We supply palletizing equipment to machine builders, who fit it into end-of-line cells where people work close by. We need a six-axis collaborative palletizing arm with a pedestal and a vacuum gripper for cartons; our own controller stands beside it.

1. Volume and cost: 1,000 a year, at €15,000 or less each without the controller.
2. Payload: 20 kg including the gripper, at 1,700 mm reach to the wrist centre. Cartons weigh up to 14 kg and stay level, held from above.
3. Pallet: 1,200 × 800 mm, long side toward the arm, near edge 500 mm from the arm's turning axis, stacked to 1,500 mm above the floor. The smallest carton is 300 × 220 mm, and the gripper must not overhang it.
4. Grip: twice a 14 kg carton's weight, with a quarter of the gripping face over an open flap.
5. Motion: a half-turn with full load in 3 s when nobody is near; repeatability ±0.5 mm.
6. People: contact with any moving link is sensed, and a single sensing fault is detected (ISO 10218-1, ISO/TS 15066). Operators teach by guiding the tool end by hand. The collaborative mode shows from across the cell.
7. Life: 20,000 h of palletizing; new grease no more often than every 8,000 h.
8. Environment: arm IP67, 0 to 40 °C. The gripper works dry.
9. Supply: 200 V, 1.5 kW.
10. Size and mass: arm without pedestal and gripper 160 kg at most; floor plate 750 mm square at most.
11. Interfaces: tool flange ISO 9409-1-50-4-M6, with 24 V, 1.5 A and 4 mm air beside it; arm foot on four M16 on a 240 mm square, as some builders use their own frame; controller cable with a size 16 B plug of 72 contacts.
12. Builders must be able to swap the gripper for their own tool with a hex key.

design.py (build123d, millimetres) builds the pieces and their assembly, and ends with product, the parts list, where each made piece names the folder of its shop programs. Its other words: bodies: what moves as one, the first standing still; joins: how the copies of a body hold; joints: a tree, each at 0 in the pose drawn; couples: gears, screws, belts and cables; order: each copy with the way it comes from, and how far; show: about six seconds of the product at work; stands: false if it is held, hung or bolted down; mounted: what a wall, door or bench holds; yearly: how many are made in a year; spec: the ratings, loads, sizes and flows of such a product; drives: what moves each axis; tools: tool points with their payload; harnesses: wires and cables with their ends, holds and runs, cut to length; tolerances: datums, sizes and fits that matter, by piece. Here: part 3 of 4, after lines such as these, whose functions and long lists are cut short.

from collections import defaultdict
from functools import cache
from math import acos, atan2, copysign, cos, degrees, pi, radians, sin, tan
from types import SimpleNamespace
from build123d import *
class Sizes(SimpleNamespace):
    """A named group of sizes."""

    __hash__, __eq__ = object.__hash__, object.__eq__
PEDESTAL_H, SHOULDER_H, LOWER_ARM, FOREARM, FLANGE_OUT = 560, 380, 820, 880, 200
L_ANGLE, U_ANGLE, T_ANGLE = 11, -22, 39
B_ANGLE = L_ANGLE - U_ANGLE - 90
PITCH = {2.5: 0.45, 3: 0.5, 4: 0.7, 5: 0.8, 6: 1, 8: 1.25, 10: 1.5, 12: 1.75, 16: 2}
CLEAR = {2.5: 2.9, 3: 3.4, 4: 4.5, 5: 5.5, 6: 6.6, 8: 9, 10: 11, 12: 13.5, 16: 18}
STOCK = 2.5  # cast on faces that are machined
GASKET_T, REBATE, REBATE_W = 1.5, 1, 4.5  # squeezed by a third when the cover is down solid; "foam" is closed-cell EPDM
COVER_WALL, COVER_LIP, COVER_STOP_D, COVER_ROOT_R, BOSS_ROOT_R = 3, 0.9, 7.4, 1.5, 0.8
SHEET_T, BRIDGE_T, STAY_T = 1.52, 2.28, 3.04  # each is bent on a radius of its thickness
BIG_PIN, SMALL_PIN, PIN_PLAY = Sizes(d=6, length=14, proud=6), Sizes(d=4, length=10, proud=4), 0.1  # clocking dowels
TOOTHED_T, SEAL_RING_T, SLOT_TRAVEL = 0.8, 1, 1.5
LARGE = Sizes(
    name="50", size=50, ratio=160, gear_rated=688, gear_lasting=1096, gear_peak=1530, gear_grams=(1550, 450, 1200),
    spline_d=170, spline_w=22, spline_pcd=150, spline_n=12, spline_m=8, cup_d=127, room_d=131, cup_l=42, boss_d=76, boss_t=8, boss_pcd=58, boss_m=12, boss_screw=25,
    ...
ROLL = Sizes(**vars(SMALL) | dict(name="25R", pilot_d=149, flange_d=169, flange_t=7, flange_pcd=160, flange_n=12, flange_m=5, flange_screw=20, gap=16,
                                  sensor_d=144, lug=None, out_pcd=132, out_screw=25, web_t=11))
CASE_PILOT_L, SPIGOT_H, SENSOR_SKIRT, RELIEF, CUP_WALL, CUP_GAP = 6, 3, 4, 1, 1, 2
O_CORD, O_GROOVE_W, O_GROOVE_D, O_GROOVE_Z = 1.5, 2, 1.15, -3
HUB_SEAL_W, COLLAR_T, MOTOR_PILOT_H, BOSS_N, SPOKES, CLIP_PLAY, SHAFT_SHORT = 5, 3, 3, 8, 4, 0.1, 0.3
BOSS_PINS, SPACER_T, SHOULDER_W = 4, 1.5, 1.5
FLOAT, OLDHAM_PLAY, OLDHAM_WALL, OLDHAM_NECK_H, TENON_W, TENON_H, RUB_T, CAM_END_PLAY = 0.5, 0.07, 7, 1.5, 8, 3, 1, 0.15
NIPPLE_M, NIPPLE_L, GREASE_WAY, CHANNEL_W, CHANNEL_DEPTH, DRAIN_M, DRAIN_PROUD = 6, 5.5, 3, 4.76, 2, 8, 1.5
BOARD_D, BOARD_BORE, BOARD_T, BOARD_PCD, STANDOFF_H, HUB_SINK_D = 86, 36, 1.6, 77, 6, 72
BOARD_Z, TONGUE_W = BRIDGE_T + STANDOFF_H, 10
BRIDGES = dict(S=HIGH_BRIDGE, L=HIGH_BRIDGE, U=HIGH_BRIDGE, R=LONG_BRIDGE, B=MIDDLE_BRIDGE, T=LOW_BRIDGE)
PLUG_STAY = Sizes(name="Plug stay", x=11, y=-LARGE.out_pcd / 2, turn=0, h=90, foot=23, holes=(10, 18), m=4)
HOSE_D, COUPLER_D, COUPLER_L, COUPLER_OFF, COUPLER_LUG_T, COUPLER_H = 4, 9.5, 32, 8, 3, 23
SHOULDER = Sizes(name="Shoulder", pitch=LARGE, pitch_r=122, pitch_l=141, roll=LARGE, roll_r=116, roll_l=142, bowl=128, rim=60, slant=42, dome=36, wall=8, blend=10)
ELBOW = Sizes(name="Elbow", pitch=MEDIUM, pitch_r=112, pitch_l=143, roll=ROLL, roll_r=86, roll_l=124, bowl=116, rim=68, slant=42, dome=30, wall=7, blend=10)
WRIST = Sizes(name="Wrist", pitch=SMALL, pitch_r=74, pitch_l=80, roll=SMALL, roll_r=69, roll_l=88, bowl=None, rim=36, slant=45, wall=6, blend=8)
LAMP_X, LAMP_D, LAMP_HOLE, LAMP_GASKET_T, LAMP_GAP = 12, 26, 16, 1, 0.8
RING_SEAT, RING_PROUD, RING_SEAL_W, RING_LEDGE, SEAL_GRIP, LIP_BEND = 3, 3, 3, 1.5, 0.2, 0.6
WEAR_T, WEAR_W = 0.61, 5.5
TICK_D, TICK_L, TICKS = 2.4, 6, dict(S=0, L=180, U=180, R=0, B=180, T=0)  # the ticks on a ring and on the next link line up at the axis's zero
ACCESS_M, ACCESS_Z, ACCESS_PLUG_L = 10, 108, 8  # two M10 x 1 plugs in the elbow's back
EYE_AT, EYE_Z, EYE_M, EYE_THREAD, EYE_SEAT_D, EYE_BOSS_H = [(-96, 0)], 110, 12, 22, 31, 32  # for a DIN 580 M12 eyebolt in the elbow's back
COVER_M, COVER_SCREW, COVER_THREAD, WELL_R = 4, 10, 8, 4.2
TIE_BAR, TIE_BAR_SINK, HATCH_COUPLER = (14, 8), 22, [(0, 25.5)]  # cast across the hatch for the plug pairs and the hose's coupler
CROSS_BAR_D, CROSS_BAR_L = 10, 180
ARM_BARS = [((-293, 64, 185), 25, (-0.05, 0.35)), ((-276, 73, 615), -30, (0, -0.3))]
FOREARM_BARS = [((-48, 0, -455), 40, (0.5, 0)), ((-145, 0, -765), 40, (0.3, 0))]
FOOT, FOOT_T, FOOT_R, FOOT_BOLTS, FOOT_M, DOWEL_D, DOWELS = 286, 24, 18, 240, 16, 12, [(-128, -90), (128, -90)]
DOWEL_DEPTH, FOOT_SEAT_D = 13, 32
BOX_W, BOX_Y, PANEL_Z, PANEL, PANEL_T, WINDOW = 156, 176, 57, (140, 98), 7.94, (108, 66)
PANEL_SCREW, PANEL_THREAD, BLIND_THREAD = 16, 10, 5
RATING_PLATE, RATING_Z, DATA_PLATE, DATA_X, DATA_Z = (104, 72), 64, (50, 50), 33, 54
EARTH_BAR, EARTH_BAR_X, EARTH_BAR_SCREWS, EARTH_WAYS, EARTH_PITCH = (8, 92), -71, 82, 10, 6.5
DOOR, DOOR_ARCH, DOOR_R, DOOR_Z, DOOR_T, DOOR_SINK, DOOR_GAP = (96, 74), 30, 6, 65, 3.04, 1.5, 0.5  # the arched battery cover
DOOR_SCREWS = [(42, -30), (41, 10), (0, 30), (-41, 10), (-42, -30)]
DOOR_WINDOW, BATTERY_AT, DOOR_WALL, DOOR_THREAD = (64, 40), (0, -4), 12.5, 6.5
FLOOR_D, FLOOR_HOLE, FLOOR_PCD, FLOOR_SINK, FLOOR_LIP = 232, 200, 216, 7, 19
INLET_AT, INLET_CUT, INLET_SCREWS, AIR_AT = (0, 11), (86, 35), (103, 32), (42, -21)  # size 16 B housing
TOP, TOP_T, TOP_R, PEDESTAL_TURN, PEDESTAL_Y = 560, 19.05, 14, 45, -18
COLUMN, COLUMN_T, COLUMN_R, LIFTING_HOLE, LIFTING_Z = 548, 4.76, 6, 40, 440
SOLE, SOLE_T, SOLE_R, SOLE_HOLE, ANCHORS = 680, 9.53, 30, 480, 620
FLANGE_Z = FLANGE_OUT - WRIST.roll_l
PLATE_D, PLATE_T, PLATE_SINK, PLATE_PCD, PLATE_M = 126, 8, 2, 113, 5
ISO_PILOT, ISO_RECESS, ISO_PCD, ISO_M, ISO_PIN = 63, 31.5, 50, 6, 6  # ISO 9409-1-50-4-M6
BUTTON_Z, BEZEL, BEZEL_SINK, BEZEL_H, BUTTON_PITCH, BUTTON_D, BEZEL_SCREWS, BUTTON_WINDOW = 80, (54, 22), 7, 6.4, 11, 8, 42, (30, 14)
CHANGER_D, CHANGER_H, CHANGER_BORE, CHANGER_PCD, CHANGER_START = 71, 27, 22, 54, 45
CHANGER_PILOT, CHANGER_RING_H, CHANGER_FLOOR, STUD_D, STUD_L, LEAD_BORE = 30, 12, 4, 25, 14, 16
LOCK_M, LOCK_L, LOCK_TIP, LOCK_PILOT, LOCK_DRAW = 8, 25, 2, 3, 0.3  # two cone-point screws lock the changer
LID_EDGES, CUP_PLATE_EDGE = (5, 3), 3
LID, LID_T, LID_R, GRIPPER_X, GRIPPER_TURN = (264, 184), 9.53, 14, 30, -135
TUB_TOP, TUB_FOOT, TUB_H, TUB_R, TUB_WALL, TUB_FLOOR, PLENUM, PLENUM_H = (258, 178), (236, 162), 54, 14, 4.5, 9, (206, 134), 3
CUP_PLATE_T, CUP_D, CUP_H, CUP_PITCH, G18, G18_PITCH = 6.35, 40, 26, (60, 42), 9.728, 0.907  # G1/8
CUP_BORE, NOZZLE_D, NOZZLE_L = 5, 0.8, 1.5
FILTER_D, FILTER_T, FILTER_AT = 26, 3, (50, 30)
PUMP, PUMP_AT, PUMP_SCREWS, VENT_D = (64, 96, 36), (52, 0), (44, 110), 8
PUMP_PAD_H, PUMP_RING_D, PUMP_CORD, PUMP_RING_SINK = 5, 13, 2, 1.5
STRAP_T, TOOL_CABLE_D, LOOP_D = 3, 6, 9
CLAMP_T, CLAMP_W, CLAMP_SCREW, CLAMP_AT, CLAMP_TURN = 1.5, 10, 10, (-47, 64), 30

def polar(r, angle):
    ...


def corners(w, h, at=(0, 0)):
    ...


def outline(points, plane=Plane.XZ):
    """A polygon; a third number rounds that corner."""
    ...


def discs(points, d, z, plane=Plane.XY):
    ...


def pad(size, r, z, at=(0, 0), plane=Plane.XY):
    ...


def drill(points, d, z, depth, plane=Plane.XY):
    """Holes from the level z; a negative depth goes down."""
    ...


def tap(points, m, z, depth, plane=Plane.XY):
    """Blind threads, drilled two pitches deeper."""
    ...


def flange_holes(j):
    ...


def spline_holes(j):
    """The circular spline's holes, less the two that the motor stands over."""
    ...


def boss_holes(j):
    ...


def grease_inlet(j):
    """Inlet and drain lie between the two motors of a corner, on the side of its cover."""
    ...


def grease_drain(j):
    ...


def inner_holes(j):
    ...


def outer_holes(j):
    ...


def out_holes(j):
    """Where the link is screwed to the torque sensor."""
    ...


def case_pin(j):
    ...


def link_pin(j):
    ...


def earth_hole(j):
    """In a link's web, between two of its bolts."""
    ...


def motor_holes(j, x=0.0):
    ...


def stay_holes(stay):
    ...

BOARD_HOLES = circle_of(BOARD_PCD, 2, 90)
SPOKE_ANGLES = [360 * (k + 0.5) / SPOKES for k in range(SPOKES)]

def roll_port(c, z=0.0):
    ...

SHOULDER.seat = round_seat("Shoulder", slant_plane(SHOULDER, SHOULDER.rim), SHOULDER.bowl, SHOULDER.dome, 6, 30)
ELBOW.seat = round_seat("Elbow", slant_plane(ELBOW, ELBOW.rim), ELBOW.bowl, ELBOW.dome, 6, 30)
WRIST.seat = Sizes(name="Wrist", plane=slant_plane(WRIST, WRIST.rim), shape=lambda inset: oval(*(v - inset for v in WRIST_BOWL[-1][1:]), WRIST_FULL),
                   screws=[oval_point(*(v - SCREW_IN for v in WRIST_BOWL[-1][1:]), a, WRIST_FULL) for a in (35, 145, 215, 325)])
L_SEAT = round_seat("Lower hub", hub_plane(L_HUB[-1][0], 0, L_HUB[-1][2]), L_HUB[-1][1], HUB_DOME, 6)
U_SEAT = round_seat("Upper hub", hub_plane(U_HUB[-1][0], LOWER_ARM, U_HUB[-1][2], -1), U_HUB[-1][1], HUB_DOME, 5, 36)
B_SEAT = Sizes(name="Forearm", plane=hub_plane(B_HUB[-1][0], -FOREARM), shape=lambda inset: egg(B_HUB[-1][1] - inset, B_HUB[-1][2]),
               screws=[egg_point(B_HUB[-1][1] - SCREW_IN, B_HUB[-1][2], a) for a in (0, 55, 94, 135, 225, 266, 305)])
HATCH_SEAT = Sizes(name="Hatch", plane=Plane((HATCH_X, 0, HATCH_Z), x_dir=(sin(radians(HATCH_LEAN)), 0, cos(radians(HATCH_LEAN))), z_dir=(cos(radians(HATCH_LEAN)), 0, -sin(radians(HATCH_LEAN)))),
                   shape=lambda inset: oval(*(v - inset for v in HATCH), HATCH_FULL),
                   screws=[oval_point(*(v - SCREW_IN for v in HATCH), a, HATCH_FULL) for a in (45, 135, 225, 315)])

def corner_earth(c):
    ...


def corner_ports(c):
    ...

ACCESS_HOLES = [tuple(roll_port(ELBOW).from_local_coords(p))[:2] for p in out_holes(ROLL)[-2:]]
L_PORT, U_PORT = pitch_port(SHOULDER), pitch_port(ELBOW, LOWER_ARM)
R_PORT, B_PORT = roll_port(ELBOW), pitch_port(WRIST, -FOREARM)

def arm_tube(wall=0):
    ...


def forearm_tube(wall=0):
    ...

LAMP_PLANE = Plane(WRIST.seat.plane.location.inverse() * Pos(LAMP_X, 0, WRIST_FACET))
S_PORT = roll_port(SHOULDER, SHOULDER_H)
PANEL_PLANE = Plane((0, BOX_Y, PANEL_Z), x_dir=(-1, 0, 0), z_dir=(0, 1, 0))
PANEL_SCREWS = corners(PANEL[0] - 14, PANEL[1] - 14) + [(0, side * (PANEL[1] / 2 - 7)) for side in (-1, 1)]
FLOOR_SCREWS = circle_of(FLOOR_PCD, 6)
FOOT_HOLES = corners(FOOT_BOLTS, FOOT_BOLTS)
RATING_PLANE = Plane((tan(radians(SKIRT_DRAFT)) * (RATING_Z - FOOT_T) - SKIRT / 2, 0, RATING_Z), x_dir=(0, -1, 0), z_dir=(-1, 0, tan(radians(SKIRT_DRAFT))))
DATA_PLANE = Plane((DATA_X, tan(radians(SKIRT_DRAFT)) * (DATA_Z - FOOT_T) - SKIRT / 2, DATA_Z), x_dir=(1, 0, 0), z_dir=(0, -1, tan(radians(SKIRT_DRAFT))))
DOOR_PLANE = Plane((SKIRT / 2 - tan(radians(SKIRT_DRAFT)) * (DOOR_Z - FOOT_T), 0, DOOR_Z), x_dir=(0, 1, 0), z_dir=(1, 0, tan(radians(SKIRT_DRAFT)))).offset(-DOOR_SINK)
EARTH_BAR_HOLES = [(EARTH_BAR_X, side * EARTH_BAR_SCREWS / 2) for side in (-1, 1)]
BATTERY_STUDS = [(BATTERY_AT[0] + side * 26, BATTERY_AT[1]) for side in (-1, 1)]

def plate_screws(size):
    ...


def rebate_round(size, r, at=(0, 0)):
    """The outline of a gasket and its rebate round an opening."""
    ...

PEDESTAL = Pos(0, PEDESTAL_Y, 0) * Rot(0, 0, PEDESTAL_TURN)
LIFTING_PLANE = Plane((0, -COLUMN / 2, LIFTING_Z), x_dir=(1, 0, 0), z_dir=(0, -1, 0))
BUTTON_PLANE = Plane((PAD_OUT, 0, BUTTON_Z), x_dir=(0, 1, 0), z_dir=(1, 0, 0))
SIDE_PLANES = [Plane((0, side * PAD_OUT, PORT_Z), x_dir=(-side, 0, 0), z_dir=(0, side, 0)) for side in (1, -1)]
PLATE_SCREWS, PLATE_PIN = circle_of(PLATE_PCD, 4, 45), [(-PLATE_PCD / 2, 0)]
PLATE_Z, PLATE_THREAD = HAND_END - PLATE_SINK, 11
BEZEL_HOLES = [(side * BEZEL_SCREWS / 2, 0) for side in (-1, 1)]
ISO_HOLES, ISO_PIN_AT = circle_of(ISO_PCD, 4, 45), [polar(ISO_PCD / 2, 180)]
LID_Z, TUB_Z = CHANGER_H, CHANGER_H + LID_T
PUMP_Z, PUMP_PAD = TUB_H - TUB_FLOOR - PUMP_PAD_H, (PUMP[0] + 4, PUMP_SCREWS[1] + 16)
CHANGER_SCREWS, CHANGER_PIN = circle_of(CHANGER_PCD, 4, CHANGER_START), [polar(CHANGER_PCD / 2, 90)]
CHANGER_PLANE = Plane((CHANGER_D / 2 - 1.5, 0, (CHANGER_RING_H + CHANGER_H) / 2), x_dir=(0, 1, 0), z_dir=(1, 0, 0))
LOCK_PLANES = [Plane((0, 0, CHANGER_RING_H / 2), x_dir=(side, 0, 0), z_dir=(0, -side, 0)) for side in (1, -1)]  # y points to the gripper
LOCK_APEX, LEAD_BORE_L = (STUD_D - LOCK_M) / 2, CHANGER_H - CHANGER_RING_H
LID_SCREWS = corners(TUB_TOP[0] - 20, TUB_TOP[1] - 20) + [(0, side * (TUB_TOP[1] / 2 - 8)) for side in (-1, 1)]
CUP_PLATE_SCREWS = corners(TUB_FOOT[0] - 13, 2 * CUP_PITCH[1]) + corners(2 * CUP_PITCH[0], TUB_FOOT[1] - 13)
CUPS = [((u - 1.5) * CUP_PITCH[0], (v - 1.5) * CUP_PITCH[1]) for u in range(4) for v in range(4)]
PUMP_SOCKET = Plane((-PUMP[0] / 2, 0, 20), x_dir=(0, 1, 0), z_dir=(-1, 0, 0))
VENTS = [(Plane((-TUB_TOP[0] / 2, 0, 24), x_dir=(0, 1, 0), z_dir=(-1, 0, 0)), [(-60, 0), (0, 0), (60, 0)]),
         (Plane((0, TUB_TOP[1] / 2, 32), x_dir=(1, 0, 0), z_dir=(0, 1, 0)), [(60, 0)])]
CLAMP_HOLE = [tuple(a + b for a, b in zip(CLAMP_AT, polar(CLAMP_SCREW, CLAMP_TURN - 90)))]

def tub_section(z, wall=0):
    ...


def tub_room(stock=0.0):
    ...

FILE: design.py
def gripper_casting(stock=0.0):
    """The tub that holds the pump; the recess in its underside is the vacuum room."""
    with BuildPart() as part:
        loft([tub_section(-stock), tub_section(TUB_H + stock)])
        add(tub_room(stock), mode=Mode.SUBTRACT)
        extrude(pad(PLENUM, 8, TUB_H - PLENUM_H), PLENUM_H + STOCK, taper=-10, mode=Mode.SUBTRACT)
    return part.part


def make_gripper_body():
    with BuildPart() as part:
        add(gripper_casting())
        tap(LID_SCREWS, 5, 0, 10)
        extrude(Plane.XY.offset(TUB_H) * rebate_round(PLENUM, 8), -REBATE, mode=Mode.SUBTRACT)
        tap(CUP_PLATE_SCREWS, 4, TUB_H, -6.5)
        tap(corners(*PUMP_SCREWS, PUMP_AT), 4, PUMP_Z, 7)
        drill([PUMP_AT], VENT_D, PUMP_Z, TUB_H - PUMP_Z)
        drill([PUMP_AT], PUMP_RING_D, PUMP_Z, PUMP_RING_SINK)
        for plane, holes in VENTS:
            drill(holes, VENT_D, 0, -12, plane)
    return part.part


def make_cup_plate():
    with BuildPart() as part:
        extrude(pad(TUB_FOOT, TUB_R, 0), CUP_PLATE_T)
        fillet(part.edges().group_by(Axis.Z)[-1], CUP_PLATE_EDGE)
        drill(CUPS, G18, 0, CUP_PLATE_T)
        drill(CUP_PLATE_SCREWS, CLEAR[4], 0, CUP_PLATE_T)
    return part.part


def make_vacuum_gasket():
    with BuildPart() as part:
        extrude(rebate_round(PLENUM, 8), GASKET_T)
        extrude(pad(PLENUM, 8, 0), GASKET_T, mode=Mode.SUBTRACT)
    return part.part


def make_bellows_cup():
    """Uncovered, it lets 4.8 l/min through its nozzle: with four cups open the pump still keeps -0.48 bar, and the other twelve hold 400 N."""
    r, bore, nozzle = CUP_D / 2, CUP_BORE / 2, NOZZLE_D / 2
    with BuildPart() as part:
        revolve(outline([(nozzle, -6), (G18 / 2, -6), (G18 / 2, 0), (8, 0), (8, 7), (r - 3, 11.5, 1.2), (10.5, 17), (r, CUP_H - 1), (r, CUP_H), (r - 1.5, CUP_H),
                         (8, 17), (r - 7, 11.7), (6, 8.5), (bore, 8.5), (bore, NOZZLE_L - 6), (nozzle, NOZZLE_L - 6)]), Axis.Z)
    return part.part


def make_vacuum_pump():
    """Its inlet stands on an O-ring in the tub's floor; it blows off into the tub."""
    with BuildPart() as part:
        extrude(pad((PUMP[0], PUMP_SCREWS[1] + 12), 5, 0), 4)
        extrude(pad(PUMP[:2], 8, 4), PUMP[2] - 4)
        fillet(part.edges().group_by(Axis.Z)[-1], 4)
        drill(corners(*PUMP_SCREWS), CLEAR[4], 0, 4)
        drill([(0, 0)], VENT_D, 0, PUMP[2])
        extrude(pad((12.8, 6.2), 0.1, 0, plane=PUMP_SOCKET), -6, mode=Mode.SUBTRACT)  # JST XH 4
    return part.part


# ================================================================ straps for the gripper's cable

ARM_STRAP = Sizes(name="Lower arm strap", tube=arm_tube, z=285, angle=115, width=36, loop=TOOL_CABLE_D)
ELBOW_STRAP = Sizes(name="Elbow strap", tube=forearm_tube, z=-172, angle=208, width=20, loop=LOOP_D)
WRIST_STRAP = Sizes(name="Forearm strap", tube=forearm_tube, z=-672, angle=268, width=20, loop=LOOP_D)


@cache
def strap_eye(strap):
    """The middle of the loop that holds the cable; its z runs along the link."""
    way, ends = Vector(*polar(1, strap.angle)), []
    for z in (strap.z - strap.width / 2, strap.z + strap.width / 2):
        cut = section(strap.tube(-STRAP_T - strap.loop / 2 - 1), Plane.XY.offset(z), mode=Mode.PRIVATE).face()
        ends.append(cut.outer_wire().closest_points(Edge.make_line(cut.center(), cut.center() + way * 200))[0])
    return Plane((ends[0] + ends[1]) / 2, z_dir=ends[1] - ends[0])


def make_strap(strap):
    eye = strap_eye(strap)
    with BuildPart() as part:
        add(strap.tube(-STRAP_T))
        split(bisect_by=Plane.XY.offset(strap.z - strap.width / 2), keep=Keep.TOP)
        split(bisect_by=Plane.XY.offset(strap.z + strap.width / 2), keep=Keep.BOTTOM)
        add(strap.tube(), mode=Mode.SUBTRACT)
        extrude(discs([(0, 0)], strap.loop + 5, -6, eye), 12)
        drill([(0, 0)], strap.loop, -6, 12, eye)
    return part.part


# ================================================================ where every copy stands, and how it gets there

AT_BASE = Pos(0, 0, PEDESTAL_H)
AT_SHOULDER = AT_BASE * Pos(0, 0, SHOULDER_H)
AT_LOWER_ARM = AT_SHOULDER * Rot(L_ANGLE, 0, 0)
AT_ELBOW = AT_LOWER_ARM * Pos(0, 0, LOWER_ARM) * Rot(-90 - U_ANGLE, 0, 0)
AT_WRIST = AT_ELBOW * Pos(0, 0, -FOREARM) * Rot(-B_ANGLE, 0, 0)
AT_HAND = AT_WRIST * roll_port(WRIST).location * Rot(0, 0, T_ANGLE)
AT_TOOL = AT_HAND * Pos(0, 0, FLANGE_Z)
AT_GRIPPER = AT_TOOL * Rot(0, 0, GRIPPER_TURN) * Pos(GRIPPER_X, 0, 0)
AT_PANEL = AT_BASE * PANEL_PLANE.location
FLIP = Rot(180, 0, 0)

PLACES, BODIES, PIECES = defaultdict(list), defaultdict(list, base=[]), {}
JOINS, JOINTS, COUPLES, DRIVEN, GROUPS, AXES = [], [], [], [], [], {}
ON_PLASTIC = ((2.5, 12), (3, 6), (COVER_M, COVER_SCREW))  # liquid thread lock would crack the plastics that screws of these sizes hold
WHITE, BLUE, PEDESTAL_BLUE = "#f2f2ef", "#27406f", "#1b2f6e paint"


def point(frame, *xyz):
    return [round(v, 3) for v in (frame * Pos(*xyz)).position]


def way(frame, *xyz):
    return [round(v, 6) for v in (frame * Pos(*xyz)).position - frame.position]


def put(piece, place, body):
    PLACES[piece].append(place)
    BODIES[body].append(name := f"{piece}-{len(PLACES[piece])}")
    return name


def made(piece, material, finish, place, body):
    PIECES[piece] = {"folder": piece.lower().replace(" ", "_"), "material": material, "finish": finish}
    return put(piece, place, body)


def bought(piece, sold_as, place, body, **more):
    PIECES[piece] = {"bought": sold_as, **more}
    return put(piece, place, body)


def casting(piece, place, body):
    return made(piece, "aluminium A356", WHITE + " paint", place, body)


def thread(male, d, pitch, z0, z1, at=(0, 0)):
    return {"male": male, "d": d, "pitch": pitch, "from": [*at, z0], "to": [*at, z1]}


def step(names, frame=None, travel=0):
    """It comes along the frame's z, from the side that the travel's sign gives."""
    names = [names] if isinstance(names, str) else names
    return {"put": names, "from": way(frame, 0, 0, copysign(1, travel)), "travel": abs(travel)} if travel else {"put": names}


def group(name, steps):
    GROUPS.append({"group": name, "steps": steps})
    return "@" + name


def screws(m, length, frame, points, z, body, travel=None, lock="thread lock", grade=""):
    """Cap screws whose heads bear at z; a negative travel turns them round."""
    travel = travel or length + 20
    turn = FLIP if travel < 0 else Location()
    finish = "stainless steel" if (m, length) == (COVER_M, COVER_SCREW) else "blackened steel"
    lock = "nylon patch" if (m, length) in ON_PLASTIC else lock
    return step([bought(f"Screw M{m}x{length}, {lock}", f"ISO4762 M{m}x{length} {grade}".strip(), frame * Pos(x, y, z) * turn, body, finish=finish) for x, y in points], frame, travel)


def join(first, others, how):
    JOINS.extend([first, other, how] for other in ([others] if isinstance(others, str) else others))


def dowel(pin, holder, frame, at, z, body):
    """It is pressed into the holder's face at z, and clocks the next piece."""
    name = bought(f"Dowel {pin.d}x{pin.length}", f"ISO2338 {pin.d}x{pin.length}", frame * Pos(*at[0], z + pin.proud - pin.length), body)
    join(holder, name, "press")
    return step(name, frame, 20)


def earth_screws(length, frame, points, z, body, travel):
    """Dry screws on toothed washers, in bare metal."""
    washers = [bought("Toothed washer M4", "serrated lock washer DIN 6798 A 4.3", frame * Pos(x, y, z), body, material="spring steel", finish="zinc steel", grams=0.15) for x, y in points]
    return step(washers, frame, travel), screws(4, length, frame, points, z + TOOTHED_T, body, travel, "on lock washer")


def sealing_ring(place, body):
    return step(bought("Sealing ring", f"sealing ring DIN 7603 A 10 x 13.5 x {SEAL_RING_T}, polyamide", place, body, material="PA6", finish="white plastic", grams=0.1), place, 20)


def hose_coupler(place, body, screw, travel):
    """The coupler, and the steps that screw it on."""
    name = bought("Hose coupler", f"push-in straight union {HOSE_D} mm with fixing lug", place, body, material="PBT-GF30", finish="black plastic", grams=4)
    return name, [step(name, place, travel), screws(3, screw, place, [(0, 0)], COUPLER_LUG_T, body, travel)]


def lip_seal(piece, shaft, d, width, place, body):
    return bought(piece, f"rotary shaft seal {shaft} x {d} x {width}, nbr", place, body, material="rubber NBR", finish="black rubber", grams=round(shaft / 10))

def servo_motor(axis, j, at, housing):
    """The motor with its pinion, which is keyed and held by a screw in the shaft's end."""
    n, rotor_body = j.size, axis + " motor"
    sold_as = f"AC servo motor 200 V {j.power}, {j.motor_nm} N m, 6000 rpm at most, with shaft seal, 24 V holding brake {j.brake} N m and 24-bit absolute encoder"
    turned = at * Rot(0, 0, 180 / j.pinion_teeth)
    stator = bought(f"Motor stator {n}", sold_as, at, housing, material="steel", finish="black paint", grams=j.motor_grams[0])
    rotor = bought(f"Motor rotor {n}", sold_as, turned, rotor_body, material="steel", finish="bright steel", grams=j.motor_grams[1],
                   threads=[thread(False, j.end_m, PITCH[j.end_m], j.shaft_end, j.shaft_end - j.end_screw)])
    brake = bought(f"Motor brake {n}", sold_as, at, housing, material="steel", finish="grey steel", grams=j.motor_grams[2])
    encoder = bought(f"Motor encoder {n}", sold_as, at, housing, material="PBT-GF30", finish="#303236 plastic", grams=j.motor_grams[3])
    pinion = made(f"Pinion {n}", "case-hardening steel 16MnCr5", "bright steel", turned * Pos(0, 0, j.gear_z - 1 - j.back_z), rotor_body)
    washer_z, (washer_d, washer_t) = j.shaft_end + SHAFT_SHORT, j.end_washer
    washer = bought(f"Shaft end washer M{j.end_m}", f"heavy washer M{j.end_m}, {washer_d} x {washer_t}", at * Pos(0, 0, washer_z), rotor_body,
                    material="steel", finish="blackened steel", grams=round(washer_d ** 2 * washer_t / 180, 1))
    steps = [step([stator, rotor, brake, encoder]), step(pinion, at, 30), step(washer, at, 20), screws(j.end_m, j.end_screw, at, [(0, 0)], washer_z + washer_t, rotor_body)]
    return Sizes(group=group(axis + " motor", steps), at=at, stator=stator, rotor=rotor, encoder=encoder, pinion=pinion)


def cartridge(axis, j, at, housing, out, link):
    """One drive: at is its frame on the housing, and out its frame on the link."""
    # Case, circular spline, adapter and motor close the grease room; liquid gasket seals their faces and isn't drawn
    # Every 10,000 h, with the corner's cover off and the drain plug out, new grease is pumped in and the axis run, until it comes out clean
    n, spinning, (bore, d, width) = j.size, axis + " input", j.ball
    reducer = f"strain wave reducer, high-torque cup component set {n}, {j.ratio} to 1, {j.gear_rated} N m at 2000 rpm, mean load up to {j.gear_lasting} N m"
    bearing = "bolted crossed roller bearing {} x {} x {}, static {} kN, inner ring tapped, sealed on both sides and greased for life".format(*j.bearing, j.static_kn)
    ground = dict(material="bearing steel", finish="ground steel")
    case = made(f"Gear case {j.name}", "cast iron", "grey steel", at, housing)
    inner = bought(f"Main bearing inner ring {n}", bearing, at, housing, grams=j.bearing_grams[0], **ground,
                   threads=[thread(False, j.ring_m, PITCH[j.ring_m], j.seat_z, j.rim_z, p) for p in inner_holes(j)])
    outer = bought(f"Main bearing outer ring {n}", bearing, out, link, grams=j.bearing_grams[1], **ground)
    hub_seal = lip_seal(f"Hub seal {n}", j.hub_d, j.bearing[0], HUB_SEAL_W, at * Pos(0, 0, j.seat_z + SPIGOT_H), housing)
    sensor = made(f"Torque sensor {j.name}", "alloy steel 42CrMo4", "bright steel", out, link)
    tube_seal = lip_seal(f"Tube seal {n}", j.tube_d, *j.tube_seal, out * Pos(0, 0, j.seal_z), link)
    spline = bought(f"Circular spline {n}", reducer, at, housing, material="cast iron", finish="grey steel", grams=j.gear_grams[0])
    cup = bought(f"Flexspline {n}", reducer, out, link, material="alloy steel", finish="bright steel", grams=j.gear_grams[1])
    cam = bought(f"Wave generator {n}", reducer, at, spinning, grams=j.gear_grams[2], **ground)
    adapter = made(f"Motor adapter {n}", "aluminium 6061-T6", "aluminium", at, housing)
    tube = made(f"Cable tube {n}", "steel C45", "bright steel", at, housing)
    gear = made(f"Input gear {n}", "case-hardening steel 16MnCr5", "bright steel", at, spinning)
    oldham = made(f"Oldham ring {n}", "phosphor bronze", "bronze", at, spinning)
    rub = bought(f"Rub washer {n}", "shim ring {} x {} x {}, steel, DIN 988".format(*j.rub_washer, RUB_T), at * Pos(0, 0, -RUB_T - CAM_END_PLAY), spinning,
                 material="steel", finish="bright steel", grams=round((j.rub_washer[1] ** 2 - j.rub_washer[0] ** 2) / 162))
    spacer = made(f"Bearing spacer {n}", "steel C45", "bright steel", at * Pos(0, 0, j.nose_z), housing)
    nipple = bought("Grease nipple", f"straight cone grease nipple DIN 71412 A M{NIPPLE_M} x 1", at * Pos(*grease_inlet(j)[0], j.back_z) * FLIP, housing,
                    material="steel", finish="zinc steel", grams=3.1, threads=[thread(True, NIPPLE_M, PITCH[NIPPLE_M], 0, -NIPPLE_L)])
    drain = bought("Drain plug", f"taper screw plug DIN906 M{DRAIN_M}x1, steel, hexagon socket 4", at * Pos(*grease_drain(j)[0], j.back_z - DRAIN_PROUD) * FLIP, housing,
                   material="steel", finish="zinc steel", grams=2.5, threads=[thread(True, DRAIN_M, 1, 0, -ACCESS_PLUG_L)])
    balls = [[bought(f"Input bearing {ring} ring {n}", f"thin section ball bearing {bore} x {d} x {width}, radial, sealed", at * Pos(0, 0, z), body, grams=round(bore * width / 17 * share), **ground)
              for ring, body, share in (("inner", housing, 1.35), ("outer", spinning, 0.65))] for z in (j.gear_z, j.nose_z - width)]
    clip, cam_clip = (bought(f"{piece} {n}", f"shaft circlip DIN 471 {shaft} x {t}", at * Pos(0, 0, z + CLIP_PLAY / 2), body, material="spring steel", finish="blackened steel",
                             grams=round(shaft ** 2 / 280, 1), flexible=True)
                      for piece, shaft, (_, t, *_), z, body in (("Circlip", bore, j.clip, j.clip_z, housing), ("Wave generator circlip", j.nose_d, j.cam_clip, 0, spinning)))
    o_ring = [] if j is ROLL else [{"put": [bought(f"O-ring {n}", f"O-ring {j.pilot_d - 3} x {O_CORD}, nbr", at * Pos(0, 0, O_GROOVE_Z), housing, material="rubber NBR", finish="black rubber", grams=1)],
                                    "in_place": "opened"}]
    motor = servo_motor(axis, j, at * Pos(j.offset, 0, j.back_z), housing)
    top = out * Pos(0, 0, j.top_z)
    spokes = [out * Pos(0, 0, j.spoke_z) * Rot(0, 0, angle) for angle in SPOKE_ANGLES]
    gauges = [bought(f"Strain gauge bridge {n}", f"foil strain gauge, shear half bridge 1000 ohm with three leads, size {n}", spoke, link, material="polyimide", finish="#c9782a plastic", grams=0.1) for spoke in spokes]
    patches = [bought(f"Gauge cover {n}", f"strain gauge covering patch, butyl putty on foil, size {n}", spoke, link, material="rubber", finish="grey rubber", grams=0.1) for spoke in spokes]
    bridge = made(BRIDGES[axis].name, "galvanised steel DX51D", "zinc steel", top, link)
    posts = [bought("Standoff", "hexagon standoff M3 x 6, male-female", top * Pos(x, y, BRIDGE_T), link, material="brass", finish="nickel", grams=1.4,
                    threads=[thread(True, 3, 0.5, 0, -6), thread(False, 3, 0.5, STANDOFF_H, 1)]) for x, y in BOARD_HOLES]
    board = made("Sensor board", "FR4", "green plastic", top * Pos(0, 0, BOARD_Z), link)
    pin = j.boss_pin  # each stands with its slot in the line of the load
    pins = [bought(f"Flexspline pin {n}", f"slotted spring pin ISO 8752 {pin.d} x {pin.length}, heavy duty, {pin.shear_kn} kN", out * place * Pos(0, 0, j.cup_l - pin.proud), link,
                   material="spring steel", finish="oiled spring steel", grams=round((pin.d - pin.wall) * pin.wall * pin.length / 45, 1))
            for place in PolarLocations(j.boss_pin_pcd / 2, BOSS_PINS)]
    for first, others, how in ((hub_seal, inner, "press"), (tube_seal, sensor, "press"), (tube, adapter, "press"), (sensor, pins, "press"), (gear, [b[1] for b in balls], "press"),
                               (clip, tube, "snap"), (cam_clip, gear, "snap"), (sensor, gauges + patches, "glue"), (board, gauges, "solder")):
        join(first, others, how)

    # The foils are bonded to the bare sensor, oven-cured and covered; with its board it is calibrated as a unit before it meets a bearing or grease.
    transducer = group(axis + " sensor", [step(sensor), step(gauges, at, 20), step(patches, at, 20), step(tube_seal, at, 20), step(bridge, at, 20), step(posts, at, 20),
                                          step(board, at, BRIDGES[axis].h + 8), screws(3, 6, top, BOARD_HOLES, BOARD_Z + BOARD_T, link)])
    wheel = group(axis + " gear", [step(gear), step(balls[0], at, -20), step(balls[1], at, 20), step(oldham, at, 40), step(cam, at, 40), step(rub, at, 20), step(cam_clip, at, 20)])
    spindle = group(axis + " input", [step(adapter), step([nipple, drain], at, -20), step(tube, at, 50), step(wheel, at, 150), step(spacer, at, 100), step(clip, at, 100)])
    output = group(axis + " output", [step([inner, outer]), step(hub_seal, at, 40), step(transducer, at, 60),
                                      screws(j.ring_m, j.outer_screw, out, outer_holes(j), j.seat_z + j.ring_sink, link, -45), dowel(j.pin, sensor, out, link_pin(j), j.link_z, link)])
    steps = [step(case), step(output, at, 40), screws(j.ring_m, j.inner_screw, at, inner_holes(j), j.inner_head_z, housing, -100),
             step(cup, at, -70), step(pins, at, -100), screws(j.boss_m, j.boss_screw, out, boss_holes(j), j.cup_l - j.boss_t, link, -100, grade="12.9"),
             step(spline, at, -40), step(spindle, at, -140), screws(j.spline_m, j.adapter_screw, at, spline_holes(j), j.back_z + j.adapter_sink, housing, -80),
             step(motor.group, at, -50), screws(j.motor_m, j.motor_flange + j.adapter_wall, at, motor_holes(j, j.offset), j.back_z - j.motor_flange, housing, -190), *o_ring]
    stay = None
    if axis in "LUB":
        stay = made(j.stay.name, "galvanised steel DX51D", "zinc steel", at * Pos(j.stay.x, j.stay.y, j.back_z) * Rot(0, 0, j.stay.turn) * FLIP, housing)
        steps += [step(stay, at, -180), screws(3, 8, at, stay_holes(j.stay), j.back_z - STAY_T, housing, -180)]
    else:  # without a stay, two screws plug its holes, which open into the grease room
        steps.append(screws(3, 6, at, stay_holes(j.stay), j.back_z, housing, -180))
    AXES[axis] = Sizes(j=j, at=at, out=out, housing=housing, link=link, motor=motor, gear=gear, cam=cam, cup=cup, bridge=bridge, board=board, stay=stay)
    return group(axis + " drive", steps)


def corner(c, frame, pitch, roll):
    """The steps for a corner housing, for its pitch joint and for its roll joint; pitch and roll are (axis, frame on the link, link)."""
    body = c.name.lower()
    housing = casting(c.name + " housing", frame, body)
    c.at_seat = frame * c.seat.plane.location
    washer, screw = earth_screws(8, c.at_seat, corner_earth(c), 0, body, 30)
    c.earth = screw["put"][0]
    steps = [[step(housing), washer, screw]]
    for (j, port, r), (axis, out, link) in zip(corner_ports(c), (pitch, roll)):
        at = frame * port.location
        zero = TICKS[axis] - 90 * (axis == "U")  # at U's zero the forearm stands square to the lower arm
        ring = made(axis + " ring", "aluminium 6061-T6", (WHITE if axis == "T" else BLUE) + " paint", at * Rot(0, 0, zero), body)
        seal = bought(axis + " joint seal", f"face lip seal {2 * (r - 1 + RING_LEDGE):g} x {RING_SEAL_W}, low-friction nbr on a steel case", at * Pos(0, 0, j.gap - WEAR_T - RING_SEAL_W), body,
                      material="rubber NBR", finish="black rubber", grams=round(r / 8))
        join(ring, housing, "glue")  # retaining compound, which also seals the seat
        join(ring, seal, "press")
        steps.append([dowel(j.pin, housing, at, case_pin(j), 0, body), step(cartridge(axis, j, at, body, out, link), at, 230),
                      screws(j.flange_m, j.flange_screw, at, flange_holes(j), j.flange_t, body, 130), step(ring, at, 200), step(seal, at, 200)])
    return steps


def with_wear_rings(link, axes):
    """The steps for a link and the seal tracks on its ends, which a mandrel in the pilot bore centres while they are bonded."""
    steps = [step(link)]
    for a, axis in ((AXES[axis], axis) for axis in axes):
        ring = made(axis + " wear ring", "stainless spring steel 301", "stainless steel", a.out * Pos(0, 0, a.j.gap - WEAR_T), a.link)
        join(link, ring, "glue")
        steps.append(step(ring, a.out, -20))
    return steps


def link_screws(axis, travel):
    a = AXES[axis]
    return screws(a.j.out_m, a.j.out_screw, a.out, out_holes(a.j), a.j.skirt_z if travel < 0 else a.j.link_z + a.j.web_t, a.link, travel)


def earth_screw(axis):
    """The long links carry motor wires, so each has an earth screw of its own."""
    a = AXES[axis]
    washer, screw = earth_screws(8, a.out, earth_hole(a.j), a.j.link_z + a.j.web_t, a.link, 100)
    a.earth = screw["put"][0]
    return washer, screw


def cover(seat, frame, body, fittings=()):
    at = frame * seat.plane.location
    gasket = made(seat.name + " gasket", "foam", "black rubber", at, body)
    lid = made(seat.name + " cover", "PC-ABS V0", WHITE + " plastic", at, body)
    lid = group(seat.name.lower() + " cover", [step(lid), *fittings]) if fittings else lid
    return [step(gasket, at, 90), step(lid, at, 90), screws(COVER_M, COVER_SCREW, at, seat.screws, COVER_WALL, body, 80)]


def drive(axis, parent, sense, limits, angle, speed):
    """The joint, and the two shafts that follow it. sense: 1 if it counts about the cartridge's +z."""
    a = AXES[axis]
    child = a.link if parent == a.housing else a.housing
    JOINTS.append({"name": axis, "type": "hinge", "on": parent, "moves": child, "at": point(a.at, 0, 0, a.j.seat_z), "axis": way(a.at, 0, 0, sense), "range": [v - angle for v in limits]})
    for shaft, x in ((" input", 0), (" motor", a.j.offset)):
        JOINTS.append({"name": axis + shaft, "type": "hinge", "on": a.housing, "moves": axis + shaft, "at": point(a.at, x, 0, a.j.gear_z), "axis": way(a.at, 0, 0, 1)})
    COUPLES.append({"follows": axis + " input", "drive": axis, "ratio": -a.j.ratio * sense * (1 if parent == a.housing else -1), "between": [a.cam, a.cup], "unit": True})
    COUPLES.append({"follows": axis + " motor", "drive": axis + " input", "ratio": -a.j.teeth / a.j.pinion_teeth, "between": [a.motor.pinion, a.gear]})
    DRIVEN.append({"joint": axis, "by": [a.motor.stator, a.motor.rotor], "rated": a.j.rated, "peak": a.j.gear_peak, "speed": speed, "brake": True})


# ---------------------------------------------------------------- the three corners and their six axes

shoulder = corner(SHOULDER, AT_SHOULDER, ("L", AT_LOWER_ARM * L_PORT.location, "lower arm"), ("S", AT_BASE * S_PORT.location, "base"))
elbow = corner(ELBOW, AT_ELBOW, ("U", AT_LOWER_ARM * U_PORT.location, "lower arm"), ("R", AT_ELBOW * R_PORT.location, "forearm"))
wrist = corner(WRIST, AT_WRIST, ("B", AT_ELBOW * B_PORT.location, "forearm"), ("T", AT_HAND, "hand"))

# Rated: the motor's torque x both ratios x the efficiency, within what the strain wave set bears without end. Peak: what it bears at start and stop.
# At a mean 700 rpm the L set lasts 9,000 h if it always holds 20 kg stretched out level (1,000 N m), and 22,000 h in palletizing (750 N m).
# The ranges are the controller's; on this pedestal it must keep L within about 150 degrees of upright.
drive("S", "base", -1, (-210, 210), 0, 80)
drive("L", "shoulder", -1, (-180, 180), L_ANGLE, 80)
drive("U", "lower arm", 1, (-67, 247), U_ANGLE, 120)
drive("R", "elbow", 1, (-210, 210), 0, 130)
drive("B", "forearm", 1, (-180, 180), B_ANGLE, 180)
drive("T", "wrist", 1, (-210, 210), T_ANGLE, 180)

# ---------------------------------------------------------------- base but for its casting

outside = AT_PANEL * Pos(0, 0, PANEL_T)
bulkhead_thread = [thread(True, 10, 1, 0, -8)]
connector_plate = made("Connector plate", "stainless steel 304", "stainless steel", AT_PANEL, "base")
inlet = bought("Robot cable socket", "heavy-duty panel socket size 16 B with gasket, 72 crimp contacts 250 V 10 A, leading earth contact and screen clamps", outside * Pos(*INLET_AT), "base", material="aluminium", finish="grey paint", grams=210)
air_inlet = bought("Air union", "push-in bulkhead union 4 mm, M10 x 1", outside * Pos(*AIR_AT, SEAL_RING_T), "base", material="brass", finish="nickel", grams=9, threads=bulkhead_thread)
panel = group("connector plate", [step(connector_plate), step(inlet, AT_PANEL, 30), screws(4, 8, outside, corners(*INLET_SCREWS, INLET_AT), 4, "base", 40),
                                  sealing_ring(outside * Pos(*AIR_AT), "base"), step(air_inlet, AT_PANEL, 40)])
door_at = AT_BASE * DOOR_PLANE.location
door = made("Battery cover", "aluminium 5052-H32", "#8f8d88 paint", door_at, "base")
battery = bought("Encoder battery", "encoder backup battery 3.6 V primary, protected, in holder with JST PHD socket", door_at * Pos(*BATTERY_AT) * FLIP, "base", material="ABS", finish="black plastic", grams=30)
studs = [bought("Clinch stud M3x10", "STUD M3x10", door_at * Pos(x, y, DOOR_T) * FLIP, "base") for x, y in BATTERY_STUDS]
nuts = [bought("Lock nut M3", "ISO10511 M3", door_at * Pos(x, y, -2) * FLIP, "base") for x, y in BATTERY_STUDS]
door_screws = [bought("Button screw M4x8, nylon patch", "ISO7380 M4x8", door_at * Pos(x, y, DOOR_T), "base", finish="stainless steel") for x, y in DOOR_SCREWS]
join(door, studs, "press")
door = group("battery cover", [step(door), step(studs, door_at, 20), step(battery, door_at, -30), step(nuts, door_at, -30)])
under_web = AXES["S"].out * Pos(0, 0, LARGE.link_z + LARGE.web_t)
earth_bar = bought("Earth bar", f"earth terminal bar 8 x 8, {EARTH_WAYS} screw clamps", under_web, "base", material="brass", finish="nickel", grams=45)
plates = []
for piece, size, plane, colour in (("Rating plate", RATING_PLATE, RATING_PLANE, "#55565a"), ("Data plate", DATA_PLATE, DATA_PLANE, "#7d7e80")):
    plate_at = AT_BASE * plane.location
    plates += [step(made(piece, "aluminium 5052-H32", colour + " paint", plate_at, "base"), plate_at, 20), screws(3, 6, plate_at, plate_screws(size), SHEET_T, "base")]
under = AT_BASE * Pos(0, 0, FLOOR_SINK) * FLIP

# ---------------------------------------------------------------- hand

# The button board and the tool flange are bedded in liquid gasket, which isn't drawn
buttons = AT_HAND * BUTTON_PLANE.offset(-BEZEL_SINK).location
hand = casting("Hand", AT_HAND, "hand")
button_board = made("Button board", "FR4", "green plastic", buttons, "hand")
bezel = made("Button bezel", "PC-ABS V0", "#2b2c2e plastic", buttons * Pos(0, 0, BOARD_T), "hand")
keypad = made("Keypad", "silicone", "light grey rubber", buttons * Pos(0, 0, BOARD_T), "hand")
air_port, tool_port = (AT_HAND * plane.location for plane in SIDE_PLANES)
tool_socket = bought("Tool socket", "M8 panel socket 4-pin 30 V 4 A, M10 x 1, with leads", tool_port * Pos(0, 0, SEAL_RING_T), "hand", material="brass", finish="nickel", grams=8, threads=bulkhead_thread)
air_outlet = put("Air union", air_port * Pos(0, 0, SEAL_RING_T), "hand")
hand_group = group("hand", [*with_wear_rings(hand, "T"), dowel(SMALL_PIN, hand, AT_HAND, PLATE_PIN, PLATE_Z, "hand"), sealing_ring(tool_port, "hand"), step(tool_socket, tool_port, 20),
                            sealing_ring(air_port, "hand"), step(air_outlet, air_port, 20), step(button_board, buttons, 30),
                            step(keypad, buttons, 20), step(bezel, buttons, 20), screws(2.5, 12, buttons, BEZEL_HOLES, BOARD_T + BEZEL_H, "hand")])

lamp_at = AT_WRIST * WRIST.seat.plane.location * LAMP_PLANE.location
lamp_gasket = bought("Lamp gasket", f"flat sealing washer {LAMP_HOLE} x {LAMP_D} x {LAMP_GASKET_T}, epdm", lamp_at, "wrist", material="rubber EPDM", finish="black rubber", grams=0.4)
lamp = bought("Mode lamp", "signal lamp 16 mm, LED, 24 V, green, IP67, with JST GH socket", lamp_at * Pos(0, 0, LAMP_GAP), "wrist", material="PC", finish="#0f7a4d plastic", grams=12, threads=[thread(True, 16, 1, 0, -12)])
lamp_nut = bought("Lamp nut", "panel nut M16 x 1", lamp_at * Pos(0, 0, -COVER_WALL - 3), "wrist", material="PA6", finish="black plastic", grams=1, threads=[thread(False, 16, 1, 3, 0)])

# ---------------------------------------------------------------- the arm, from the base out

# The forearm's screws are driven from inside the elbow before the U drive goes in. In service, R is turned to bring each in turn under a free hole.
shoulder, wrist = group("shoulder", sum(shoulder, [])), group("wrist", sum(wrist, []))
access_plugs = [bought("Access plug", "hexagon socket pipe plug DIN 906 M10 x 1, with thread sealant", AT_ELBOW * Pos(x, y, ACCESS_Z), "elbow", material="stainless steel 304",
                       finish="stainless steel", grams=3.5, threads=[thread(True, ACCESS_M, 1, 0, -ACCESS_PLUG_L)]) for x, y in ACCESS_HOLES]
on_web = AXES["L"].out * Pos(0, 0, LARGE.link_z + LARGE.web_t)
plug_stay = made(PLUG_STAY.name, "galvanised steel DX51D", "zinc steel", on_web * Pos(PLUG_STAY.x, PLUG_STAY.y), "lower arm")
hub_coupler, steps = hose_coupler(PLACES[PLUG_STAY.name][0] * Pos(0, 0, COUPLER_H) * Rot(0, 90, 0), "lower arm", 6, 30)
plug_stay_group = group("plug stay", [step(plug_stay), *steps])
hatch_coupler, steps = hose_coupler(AT_ELBOW * HATCH_SEAT.plane.location * Pos(*HATCH_COUPLER[0], -TIE_BAR_SINK) * Rot(0, 0, -90), "forearm", 8, 50)
forearm = group("forearm", with_wear_rings(casting("Forearm", AT_ELBOW, "forearm"), "RB") + steps)
lower_arm = group("lower arm", with_wear_rings(casting("Lower arm", AT_LOWER_ARM, "lower arm"), "LU"))
base = group("base", with_wear_rings(made("Base", "ductile iron", WHITE + " paint", AT_BASE, "base"), "S"))
# The bare arm (135 kg) is craned by an eyebolt (340 kg) in the elbow's back. With L at 7 and U at -67 degrees it hangs level within 2, its centre of mass 850 below the eye.
eye_plug = bought("Eye plug", f"screw plug M{EYE_M} with flat head, polyamide", AT_ELBOW * Pos(*EYE_AT[0], EYE_Z), "elbow", material="PA6", finish=WHITE + " plastic", grams=3,
                  threads=[thread(True, EYE_M, PITCH[EYE_M], 0, -EYE_M)])
elbow_housing, u_joint, r_joint = elbow
elbow = group("elbow", [*elbow_housing, *r_joint, step(forearm, AXES["R"].out, 200), link_screws("R", -360), step(access_plugs, AT_ELBOW, 40), *u_joint])
arm = group("arm", [
    step(shoulder), step(base, AT_BASE, -160), link_screws("S", 190),
    step(earth_bar, under_web, 160), *earth_screws(16, under_web, EARTH_BAR_HOLES, EARTH_BAR[0], "base", 170),
    step(lower_arm, AXES["L"].at, 160), link_screws("L", 190), *earth_screw("L"),
    step(plug_stay_group, on_web * Rot(-8, 0, 0), 140), screws(PLUG_STAY.m, 12, on_web, stay_holes(PLUG_STAY), STAY_T, "lower arm", 140),
    step(elbow, AXES["U"].at, -140), link_screws("U", 160),
    step(wrist, AXES["B"].at, -100), link_screws("B", 100), *earth_screw("B"),
    step(hand_group, AT_HAND, 90), link_screws("T", 80),
    step(made("Connector gasket", "foam", "black rubber", AT_PANEL * Pos(0, 0, -REBATE), "base"), AT_PANEL, 20),
    step(panel, AT_PANEL, 40), screws(COVER_M, PANEL_SCREW, outside, PANEL_SCREWS, 0, "base"), *plates,
    step(made("Battery gasket", "foam", "black rubber", door_at * Pos(*BATTERY_AT, -REBATE), "base"), door_at, 20), step(door, door_at, 50), step(door_screws, door_at, 30),
    step(made("Floor gasket", "foam", "black rubber", under * Pos(0, 0, -REBATE), "base"), under, 20),
    step(made("Floor plate", "galvanised steel DX51D", "zinc steel", under, "base"), under, 20),
    screws(COVER_M, 8, under, FLOOR_SCREWS, SHEET_T, "base"),
    *cover(SHOULDER.seat, AT_SHOULDER, "shoulder"), *cover(L_SEAT, AT_LOWER_ARM, "lower arm"), *cover(U_SEAT, AT_LOWER_ARM, "lower arm"),
    *cover(ELBOW.seat, AT_ELBOW, "elbow"), *cover(HATCH_SEAT, AT_ELBOW, "forearm"), *cover(B_SEAT, AT_ELBOW, "forearm"),
    *cover(WRIST.seat, AT_WRIST, "wrist", [step(lamp_gasket, lamp_at, 20), step(lamp, lamp_at, 30), step(lamp_nut, lamp_at, -120)]),
    step(flange := made("Tool flange", "aluminium 7075-T6", "aluminium", AT_HAND, "hand"), AT_HAND, 20), screws(PLATE_M, 12, AT_HAND, PLATE_SCREWS, PLATE_Z + 3, "hand")])

# ---------------------------------------------------------------- gripper

tub_at = AT_GRIPPER * Pos(0, 0, TUB_Z)
pump_at = tub_at * Pos(*PUMP_AT, PUMP_Z) * FLIP
cups_at = tub_at * Pos(0, 0, TUB_H + CUP_PLATE_T)
pump = bought("Vacuum pump", "electric vacuum pump 24 V 60 W, 48 l/min, -0.8 bar, with driver, filter, non-return and release valves and vacuum sensor", pump_at, "hand", material="aluminium", finish="black plastic", grams=620)
cups = [bought("Bellows cup", "silicone suction cup 40 mm with 1.5 folds, G1/8 male brass nipple with 0.8 nozzle and mesh, 42 N", cups_at * Pos(x, y), "hand", material="silicone", finish="#d9d6cb rubber", grams=18,
               threads=[thread(True, G18, G18_PITCH, 0, -6)]) for x, y in CUPS]
pump_ring = bought("Pump O-ring", f"O-ring {PUMP_RING_D - 2 * PUMP_CORD} x {PUMP_CORD}, nbr", pump_at * Pos(0, 0, -PUMP_RING_SINK / 2), "hand", material="rubber NBR", finish="black rubber", grams=0.1)
tub = group("gripper body", [
    step(made("Gripper body", "aluminium A356", "#9b9c98 paint", tub_at, "hand")), step(pump_ring, pump_at, 70),
    step(pump, pump_at, 70), screws(4, 10, pump_at, corners(*PUMP_SCREWS), 4, "hand", 70),
    step(made("Vacuum gasket", "foam", "black rubber", tub_at * Pos(0, 0, TUB_H - REBATE), "hand"), tub_at, 20),
    step(made("Cup plate", "aluminium 6061-T6", "aluminium", tub_at * Pos(0, 0, TUB_H), "hand"), tub_at, 20),
    screws(4, 12, cups_at, CUP_PLATE_SCREWS, 0, "hand"), step(cups, cups_at, 30)])
tool_pin = bought("Tool pin", "parallel pin 6 h8 x 24, steel, to ISO 2338", AT_TOOL * Pos(*ISO_PIN_AT[0], -7), "hand", material="steel", finish="bright steel", grams=5.3)
changer_ring = made("Changer ring", "aluminium 7075-T6", "black paint", AT_TOOL, "hand")
lock_places = [AT_TOOL * plane.offset(LOCK_APEX + LOCK_DRAW).location for plane in LOCK_PLANES]
locks = [bought("Changer screw, nylon patch", f"set screw with cone point ISO 4027 M{LOCK_M} x {LOCK_L}, 45H", place, "hand", material="alloy steel", finish="blackened steel", grams=7,
                threads=[thread(True, LOCK_M, PITCH[LOCK_M], LOCK_TIP / 2 + LOCK_L, LOCK_M / 2)]) for place in lock_places]
tool_adapter = made("Tool adapter", "aluminium 7075-T6", "black paint", AT_TOOL, "hand")
gripper_socket = put("Tool socket", AT_TOOL * CHANGER_PLANE.location, "hand")
join(changer_ring, tool_pin, "glue")  # retaining compound; the h8 pin slides in the flange's H7 hole, both drawn at the nominal size
changer_ring = group("changer ring", [step(changer_ring), step(tool_pin, AT_TOOL, 30)])
lid_at = AT_GRIPPER * Pos(0, 0, LID_Z)
clamp_at = lid_at * Pos(*CLAMP_AT) * Rot(0, 0, CLAMP_TURN + 90) * FLIP
lid = made("Gripper lid", "aluminium 6061-T6", "#1e1f20 paint", lid_at, "hand")
air_filter = bought("Vent filter", f"porous PE filter disc {FILTER_D} x {FILTER_T}", lid_at * Pos(*FILTER_AT), "hand", material="HDPE", finish="white plastic", grams=1)
cable_clamp = bought("Cable clamp", f"P-clip for {TOOL_CABLE_D} mm cable, polyamide", clamp_at, "hand", material="PA6", finish="black plastic", grams=1)
join(lid, air_filter, "press")
lid = group("gripper lid", [step(lid), step(air_filter, lid_at, -20), step(cable_clamp, lid_at, -20), screws(4, 10, lid_at, CLAMP_HOLE, -2 * CLAMP_T, "hand", -30)])
gripper = group("gripper", [step(tool_adapter), step(gripper_socket, PLACES["Tool socket"][1], 60), dowel(SMALL_PIN, tool_adapter, AT_TOOL, CHANGER_PIN, CHANGER_H, "hand"),
                            step(lid, AT_TOOL, 30), screws(5, 16, AT_TOOL, CHANGER_SCREWS, TUB_Z, "hand"), step(tub, AT_TOOL, 40), screws(5, 12, AT_GRIPPER, LID_SCREWS, LID_Z + 5.5, "hand", -28)])

# ---------------------------------------------------------------- pedestal, MAG welded and then powder coated

sole = made("Pedestal sole", "mild steel S235", PEDESTAL_BLUE, PEDESTAL, "base")
walls = [made("Pedestal wall", "mild steel S235", PEDESTAL_BLUE, PEDESTAL * Pos(0, 0, SOLE_T) * Rot(0, 0, turn), "base") for turn in (0, 180)]
top_plate = made("Pedestal top", "mild steel S235", PEDESTAL_BLUE, PEDESTAL * Pos(0, 0, PEDESTAL_H - TOP_T), "base")
dowels = [bought("Base dowel", "ISO2338 12x30", AT_BASE * Pos(x, y, -DOWEL_DEPTH), "base") for x, y in DOWELS]
cap_places = [place * LIFTING_PLANE.location for place in PLACES["Pedestal wall"]]
caps = [bought("Pedestal cap", f"snap-in hole cap {LIFTING_HOLE}", place, "base", material="LDPE", finish="#2a417f plastic", grams=6) for place in cap_places]
for wall, cap in zip(walls, caps):
    join(cap, wall, "snap")
join(sole, walls, "weld")
join(top_plate, walls, "weld")
join(walls[0], walls[1], "weld")
join(top_plate, dowels, "press")  # m6 in H7, both drawn at the nominal size

STRAPS = ((ARM_STRAP, AT_LOWER_ARM, "Lower arm"), (ELBOW_STRAP, AT_ELBOW, "Forearm"), (WRIST_STRAP, AT_ELBOW, "Forearm"))

for strap, frame, link in STRAPS:  # wrapped round the link and closed by hook and loop, not knotted
    join(bought(strap.name, f"hook-and-loop strap {strap.width} mm with cable loop, for the {strap.name[:-6].lower()}", frame, link.lower(), material="fabric", finish="black fabric", grams=25), link + "-1", "tie")

# The foot's bolts come in from the side, under the lower arm's hub. Their seats and threads are bare, so they earth the pedestal.
washers = [bought("Washer M16", "ISO7089 M16", AT_BASE * Pos(x, y, FOOT_T - 1), "base") for x, y in FOOT_HOLES]
bolts = screws(FOOT_M, 45, AT_BASE, FOOT_HOLES, FOOT_T + 2, "base")["put"]
foot_steps = [{"put": [name], "path": [[0, 0, 60], [3 * x, 3 * y, 0]]} for name, (x, y) in zip(washers + bolts, 2 * FOOT_HOLES)]

ORDER = GROUPS + [
    step(sole), step(walls[0], AT_BASE, 40), step(walls[1], AT_BASE, 560), step(top_plate, AT_BASE, 40), step(dowels, AT_BASE, 40), step(arm, AT_BASE, 80),
    *foot_steps, step(eye_plug, AT_ELBOW, 30), *(step(cap, place, 20) for cap, place in zip(caps, cap_places)),
    step(changer_ring, AT_TOOL, 30), screws(ISO_M, 12, AT_TOOL, ISO_HOLES, CHANGER_FLOOR, "hand"),
    step(gripper, AT_TOOL, 30), *(step(lock, place, 40) for lock, place in zip(locks, lock_places)),
    *({"put": [strap.name + "-1"], "in_place": "wound"} for strap, _, _ in STRAPS)]

# ================================================================ wiring but for the gripper's cable
# The controller's cabinet holds the breaker, a fuse for each rail, the amplifiers, the brake outputs and the stop circuit, and feeds through the base's socket:
#   200 V, three phases: an amplifier for each motor (6.4 A for S and L, 4.5 A for U, 1.6 A for R, B and T); the stop button cuts them
#   24 V, 4 A: an output for each of the six brakes (0.4 A, fused at 1 A), 2.4 A in all
#   24 V, 2 A, on a supply of its own: the tool socket (1.5 A)
#   24 V, 0.5 A: the mode lamp and the three keys
#   12 V, 0.3 A: the six sensor boards, in a chain on one screened RS-485 pair
#   5 V, 0.9 A: the six encoders, each with its own screened data pair; the 3.6 V battery keeps their turn counts
# The gripper takes 24 V, 2.5 A and its own RS-485 pair from the cabinet through the outside cable.
# Shoulder, elbow and wrist each have a harness and a hose; they part at plug pairs and couplers behind the lower hub's cover and the forearm's hatch.
# Each harness is finished and tested on the bench: its plugs pass the cable tubes one by one.

# Free lengths between ends and holds
FREE = {
    "socket, tails": 40, "tails, base": 60, "battery, base": 260, "earth, base": 145, "base, S bridge": 100, "S bridge, S sensor": 90, "S bridge, L stay": 320,
    "L stay, S power": 180, "L stay, S encoder": 190, "L bridge, L stay": 272, "L stay, L power": 155, "L stay, L encoder": 195, "L stay, shoulder earth": 195,
    "L bridge, L sensor": 90, "L bridge, L earth": 140,
    "hub bar, U bar": 442, "U bar, U bridge": 245, "U bridge, U sensor": 90, "U bridge, U stay": 263, "U stay, U power": 148, "U stay, U encoder": 135,
    "U stay, R power": 148, "U stay, R encoder": 100, "U stay, elbow splice": 65, "elbow splice, elbow earth": 95, "R bridge, U stay": 335, "R bridge, R sensor": 160,
    "hatch bar, B bar": 338, "B bar, B bridge": 140, "B bridge, B sensor": 65, "B bridge, B earth": 95, "B bridge, B stay": 200, "B stay, B power": 140, "B stay, B encoder": 90,
    "B stay, T power": 95, "B stay, T encoder": 110, "B stay, wrist splice": 34, "wrist splice, wrist earth": 49, "B stay, lamp": 148, "B stay, jacket": 33, "T bridge, jacket": 180,
    "T bridge, keys": 78, "T bridge, T sensor": 60, "T bridge, tool": 80, "tool socket, tool plug": 41,
    "air in, L tie": 500, "L tie, hub in": 335, "hub out, hub tie": 102, "hub tie, arm tie": 445, "arm tie, U tie": 468, "U tie, hatch in": 425,
    "hatch out, hatch tie": 138, "hatch tie, forearm tie": 338, "forearm tie, B tie": 298, "B tie, air out": 400,
    "adapter, pump": 165, "cabinet, Lower arm strap": 2320, "Lower arm strap, clamp": 2200, "clamp, gripper": 30}
LOOMS = [{"name": name + " harness", "after": after, "ends": {}, "holds": {}, "runs": [], "wires": [], "cables": []}
         for name, after in (("Shoulder", "@lower arm"), ("Elbow", "@R drive"), ("Wrist", "@hand"))]
SHOULDER_LOOM, ELBOW_LOOM, WRIST_LOOM = LOOMS
TAKEN = defaultdict(int)
PAIR, PAIR_D = "2x0.05 screened twisted pair robot cable", 1.6


def run(first, *rest):
    """A stretch between two ends or holds, led over the points that stand between them."""
    return [first, FREE.get(f"{first}, {rest[-1]}", 0), *rest]


def end(on, by, frame, **more):
    return {"on": on, "by": by, "at": point(frame, 0, 0, 0), "out": way(frame, 0, 0, 1), "row": way(frame, 1, 0, 0), **more}


def free_pin(plug):
    TAKEN[plug] += 1
    return TAKEN[plug]


def legs(kind, start, pins, stop, last_pins):
    """A connection as it lies in each harness; it takes the next free contacts of its own plug pairs on the way."""
    first, last = (next(k for k, loom in enumerate(LOOMS) if name in loom["ends"]) for name in (start, stop))
    for k in range(first, last):
        plug = f"{PARTINGS[k].name} {kind}"
        through = [free_pin(plug) for _ in pins]
        yield LOOMS[k], start, pins, plug + " socket", through
        start, pins = plug + " plug", through
    yield LOOMS[last], start, pins, stop, last_pins


def wire(net, kind, start, pin, stop, last_pin, size, amps):
    """The socket's smallest crimp takes 0.14 mm2, so no thinner wire starts there."""
    for loom, a, (p,), b, (q,) in legs(kind, start, [pin], stop, [last_pin]):
        loom["wires"].append([net, f"{a}.{p}", f"{b}.{q}", (size.replace("AWG28", "0.14 mm2") if a == "socket" else size) + " PTFE flex", amps])


def feed(net, kind, stop, pin, size, amps):
    """A wire from the next free contact of the base's socket."""
    wire(net, kind, "socket", free_pin("socket"), stop, pin, size, amps)


PAIR_CORES = (("A", "blue"), ("B", "white"), ("SCREEN", "screen"))


def tails(name):
    """A pair's cores are too thin for the socket's crimps, so solder sleeves join them to thicker tails; the screen's tail has a clamp of its own."""
    sleeves = [free_pin("tails") for _ in PAIR_CORES]
    for (net, colour), sleeve in zip(PAIR_CORES, sleeves):
        pin, colour = (f"FG{free_pin('screen')}", "black") if net == "SCREEN" else (free_pin("socket"), colour)
        wire(f"{name}_{net}", None, "socket", pin, "tails", sleeve, "AWG24 " + colour, 0.05)
    return sleeves


def data_pair(name, kind, stop, last_pins, start="tails", pins=None):
    """Its screen has a contact of its own in each plug."""
    pins = pins or tails(name)
    for loom, a, ps, b, qs in legs(kind, start, pins, stop, last_pins):
        cores = [[f"{name}_{net}", str(p), str(q), colour, 0.05] for (net, colour), p, q in zip(PAIR_CORES, ps, qs)]
        loom["cables"].append({"kind": PAIR, "d": PAIR_D, "from": a, "to": b, "cores": cores})


def bore(axis, x=0):
    """Both mouths of a cable tube, the link's first."""
    a = AXES[axis]
    return [point(a.out, x, 0, a.j.top_z - 4), point(a.at, x, 0, a.j.back_z)]


def on_stay(axis, x=0, back=0, y=0, lean=45):
    """A tie near the stay's end; the bundle leans out of the axis there."""
    a = AXES[axis]
    along, across = polar(1, lean)
    return {"tie": a.stay, "at": point(a.at, x, a.j.stay.y + y, a.j.back_z - a.j.stay.h + 7 + back), "along": way(a.at, 0, -across, along)}


def on_bar(link, k, r, shift=0):
    """A tie on a cast bar; r is the bundle's radius, and its sign the side."""
    frame, bars = (AT_ELBOW, FOREARM_BARS) if link == "Forearm" else (AT_LOWER_ARM, ARM_BARS)
    middle, slant, slope = bars[k]
    bar, along = Vector(0, *polar(1, slant)), Vector(*slope, 1).normalized()
    beside = bar.cross(along).normalized() * (r + copysign(CROSS_BAR_D / 2, r))
    return {"tie": link + "-1", "at": point(frame, *(Vector(middle) + bar * shift + beside)), "along": way(frame, *along)}


def over_bridge(axis, x, y, up):
    a = AXES[axis]
    return point(a.out, x, y, a.j.top_z + BRIDGES[axis].h + up)


BUNDLE_R = {"S": 7.5, "L": 6.5, "U": 6, "R": 4.5, "B": 4.5, "T": 2.7}
INTO_B_HUB = [point(AT_ELBOW, *p) for p in ((-188, 0, -835), (-190, 0, -868))]
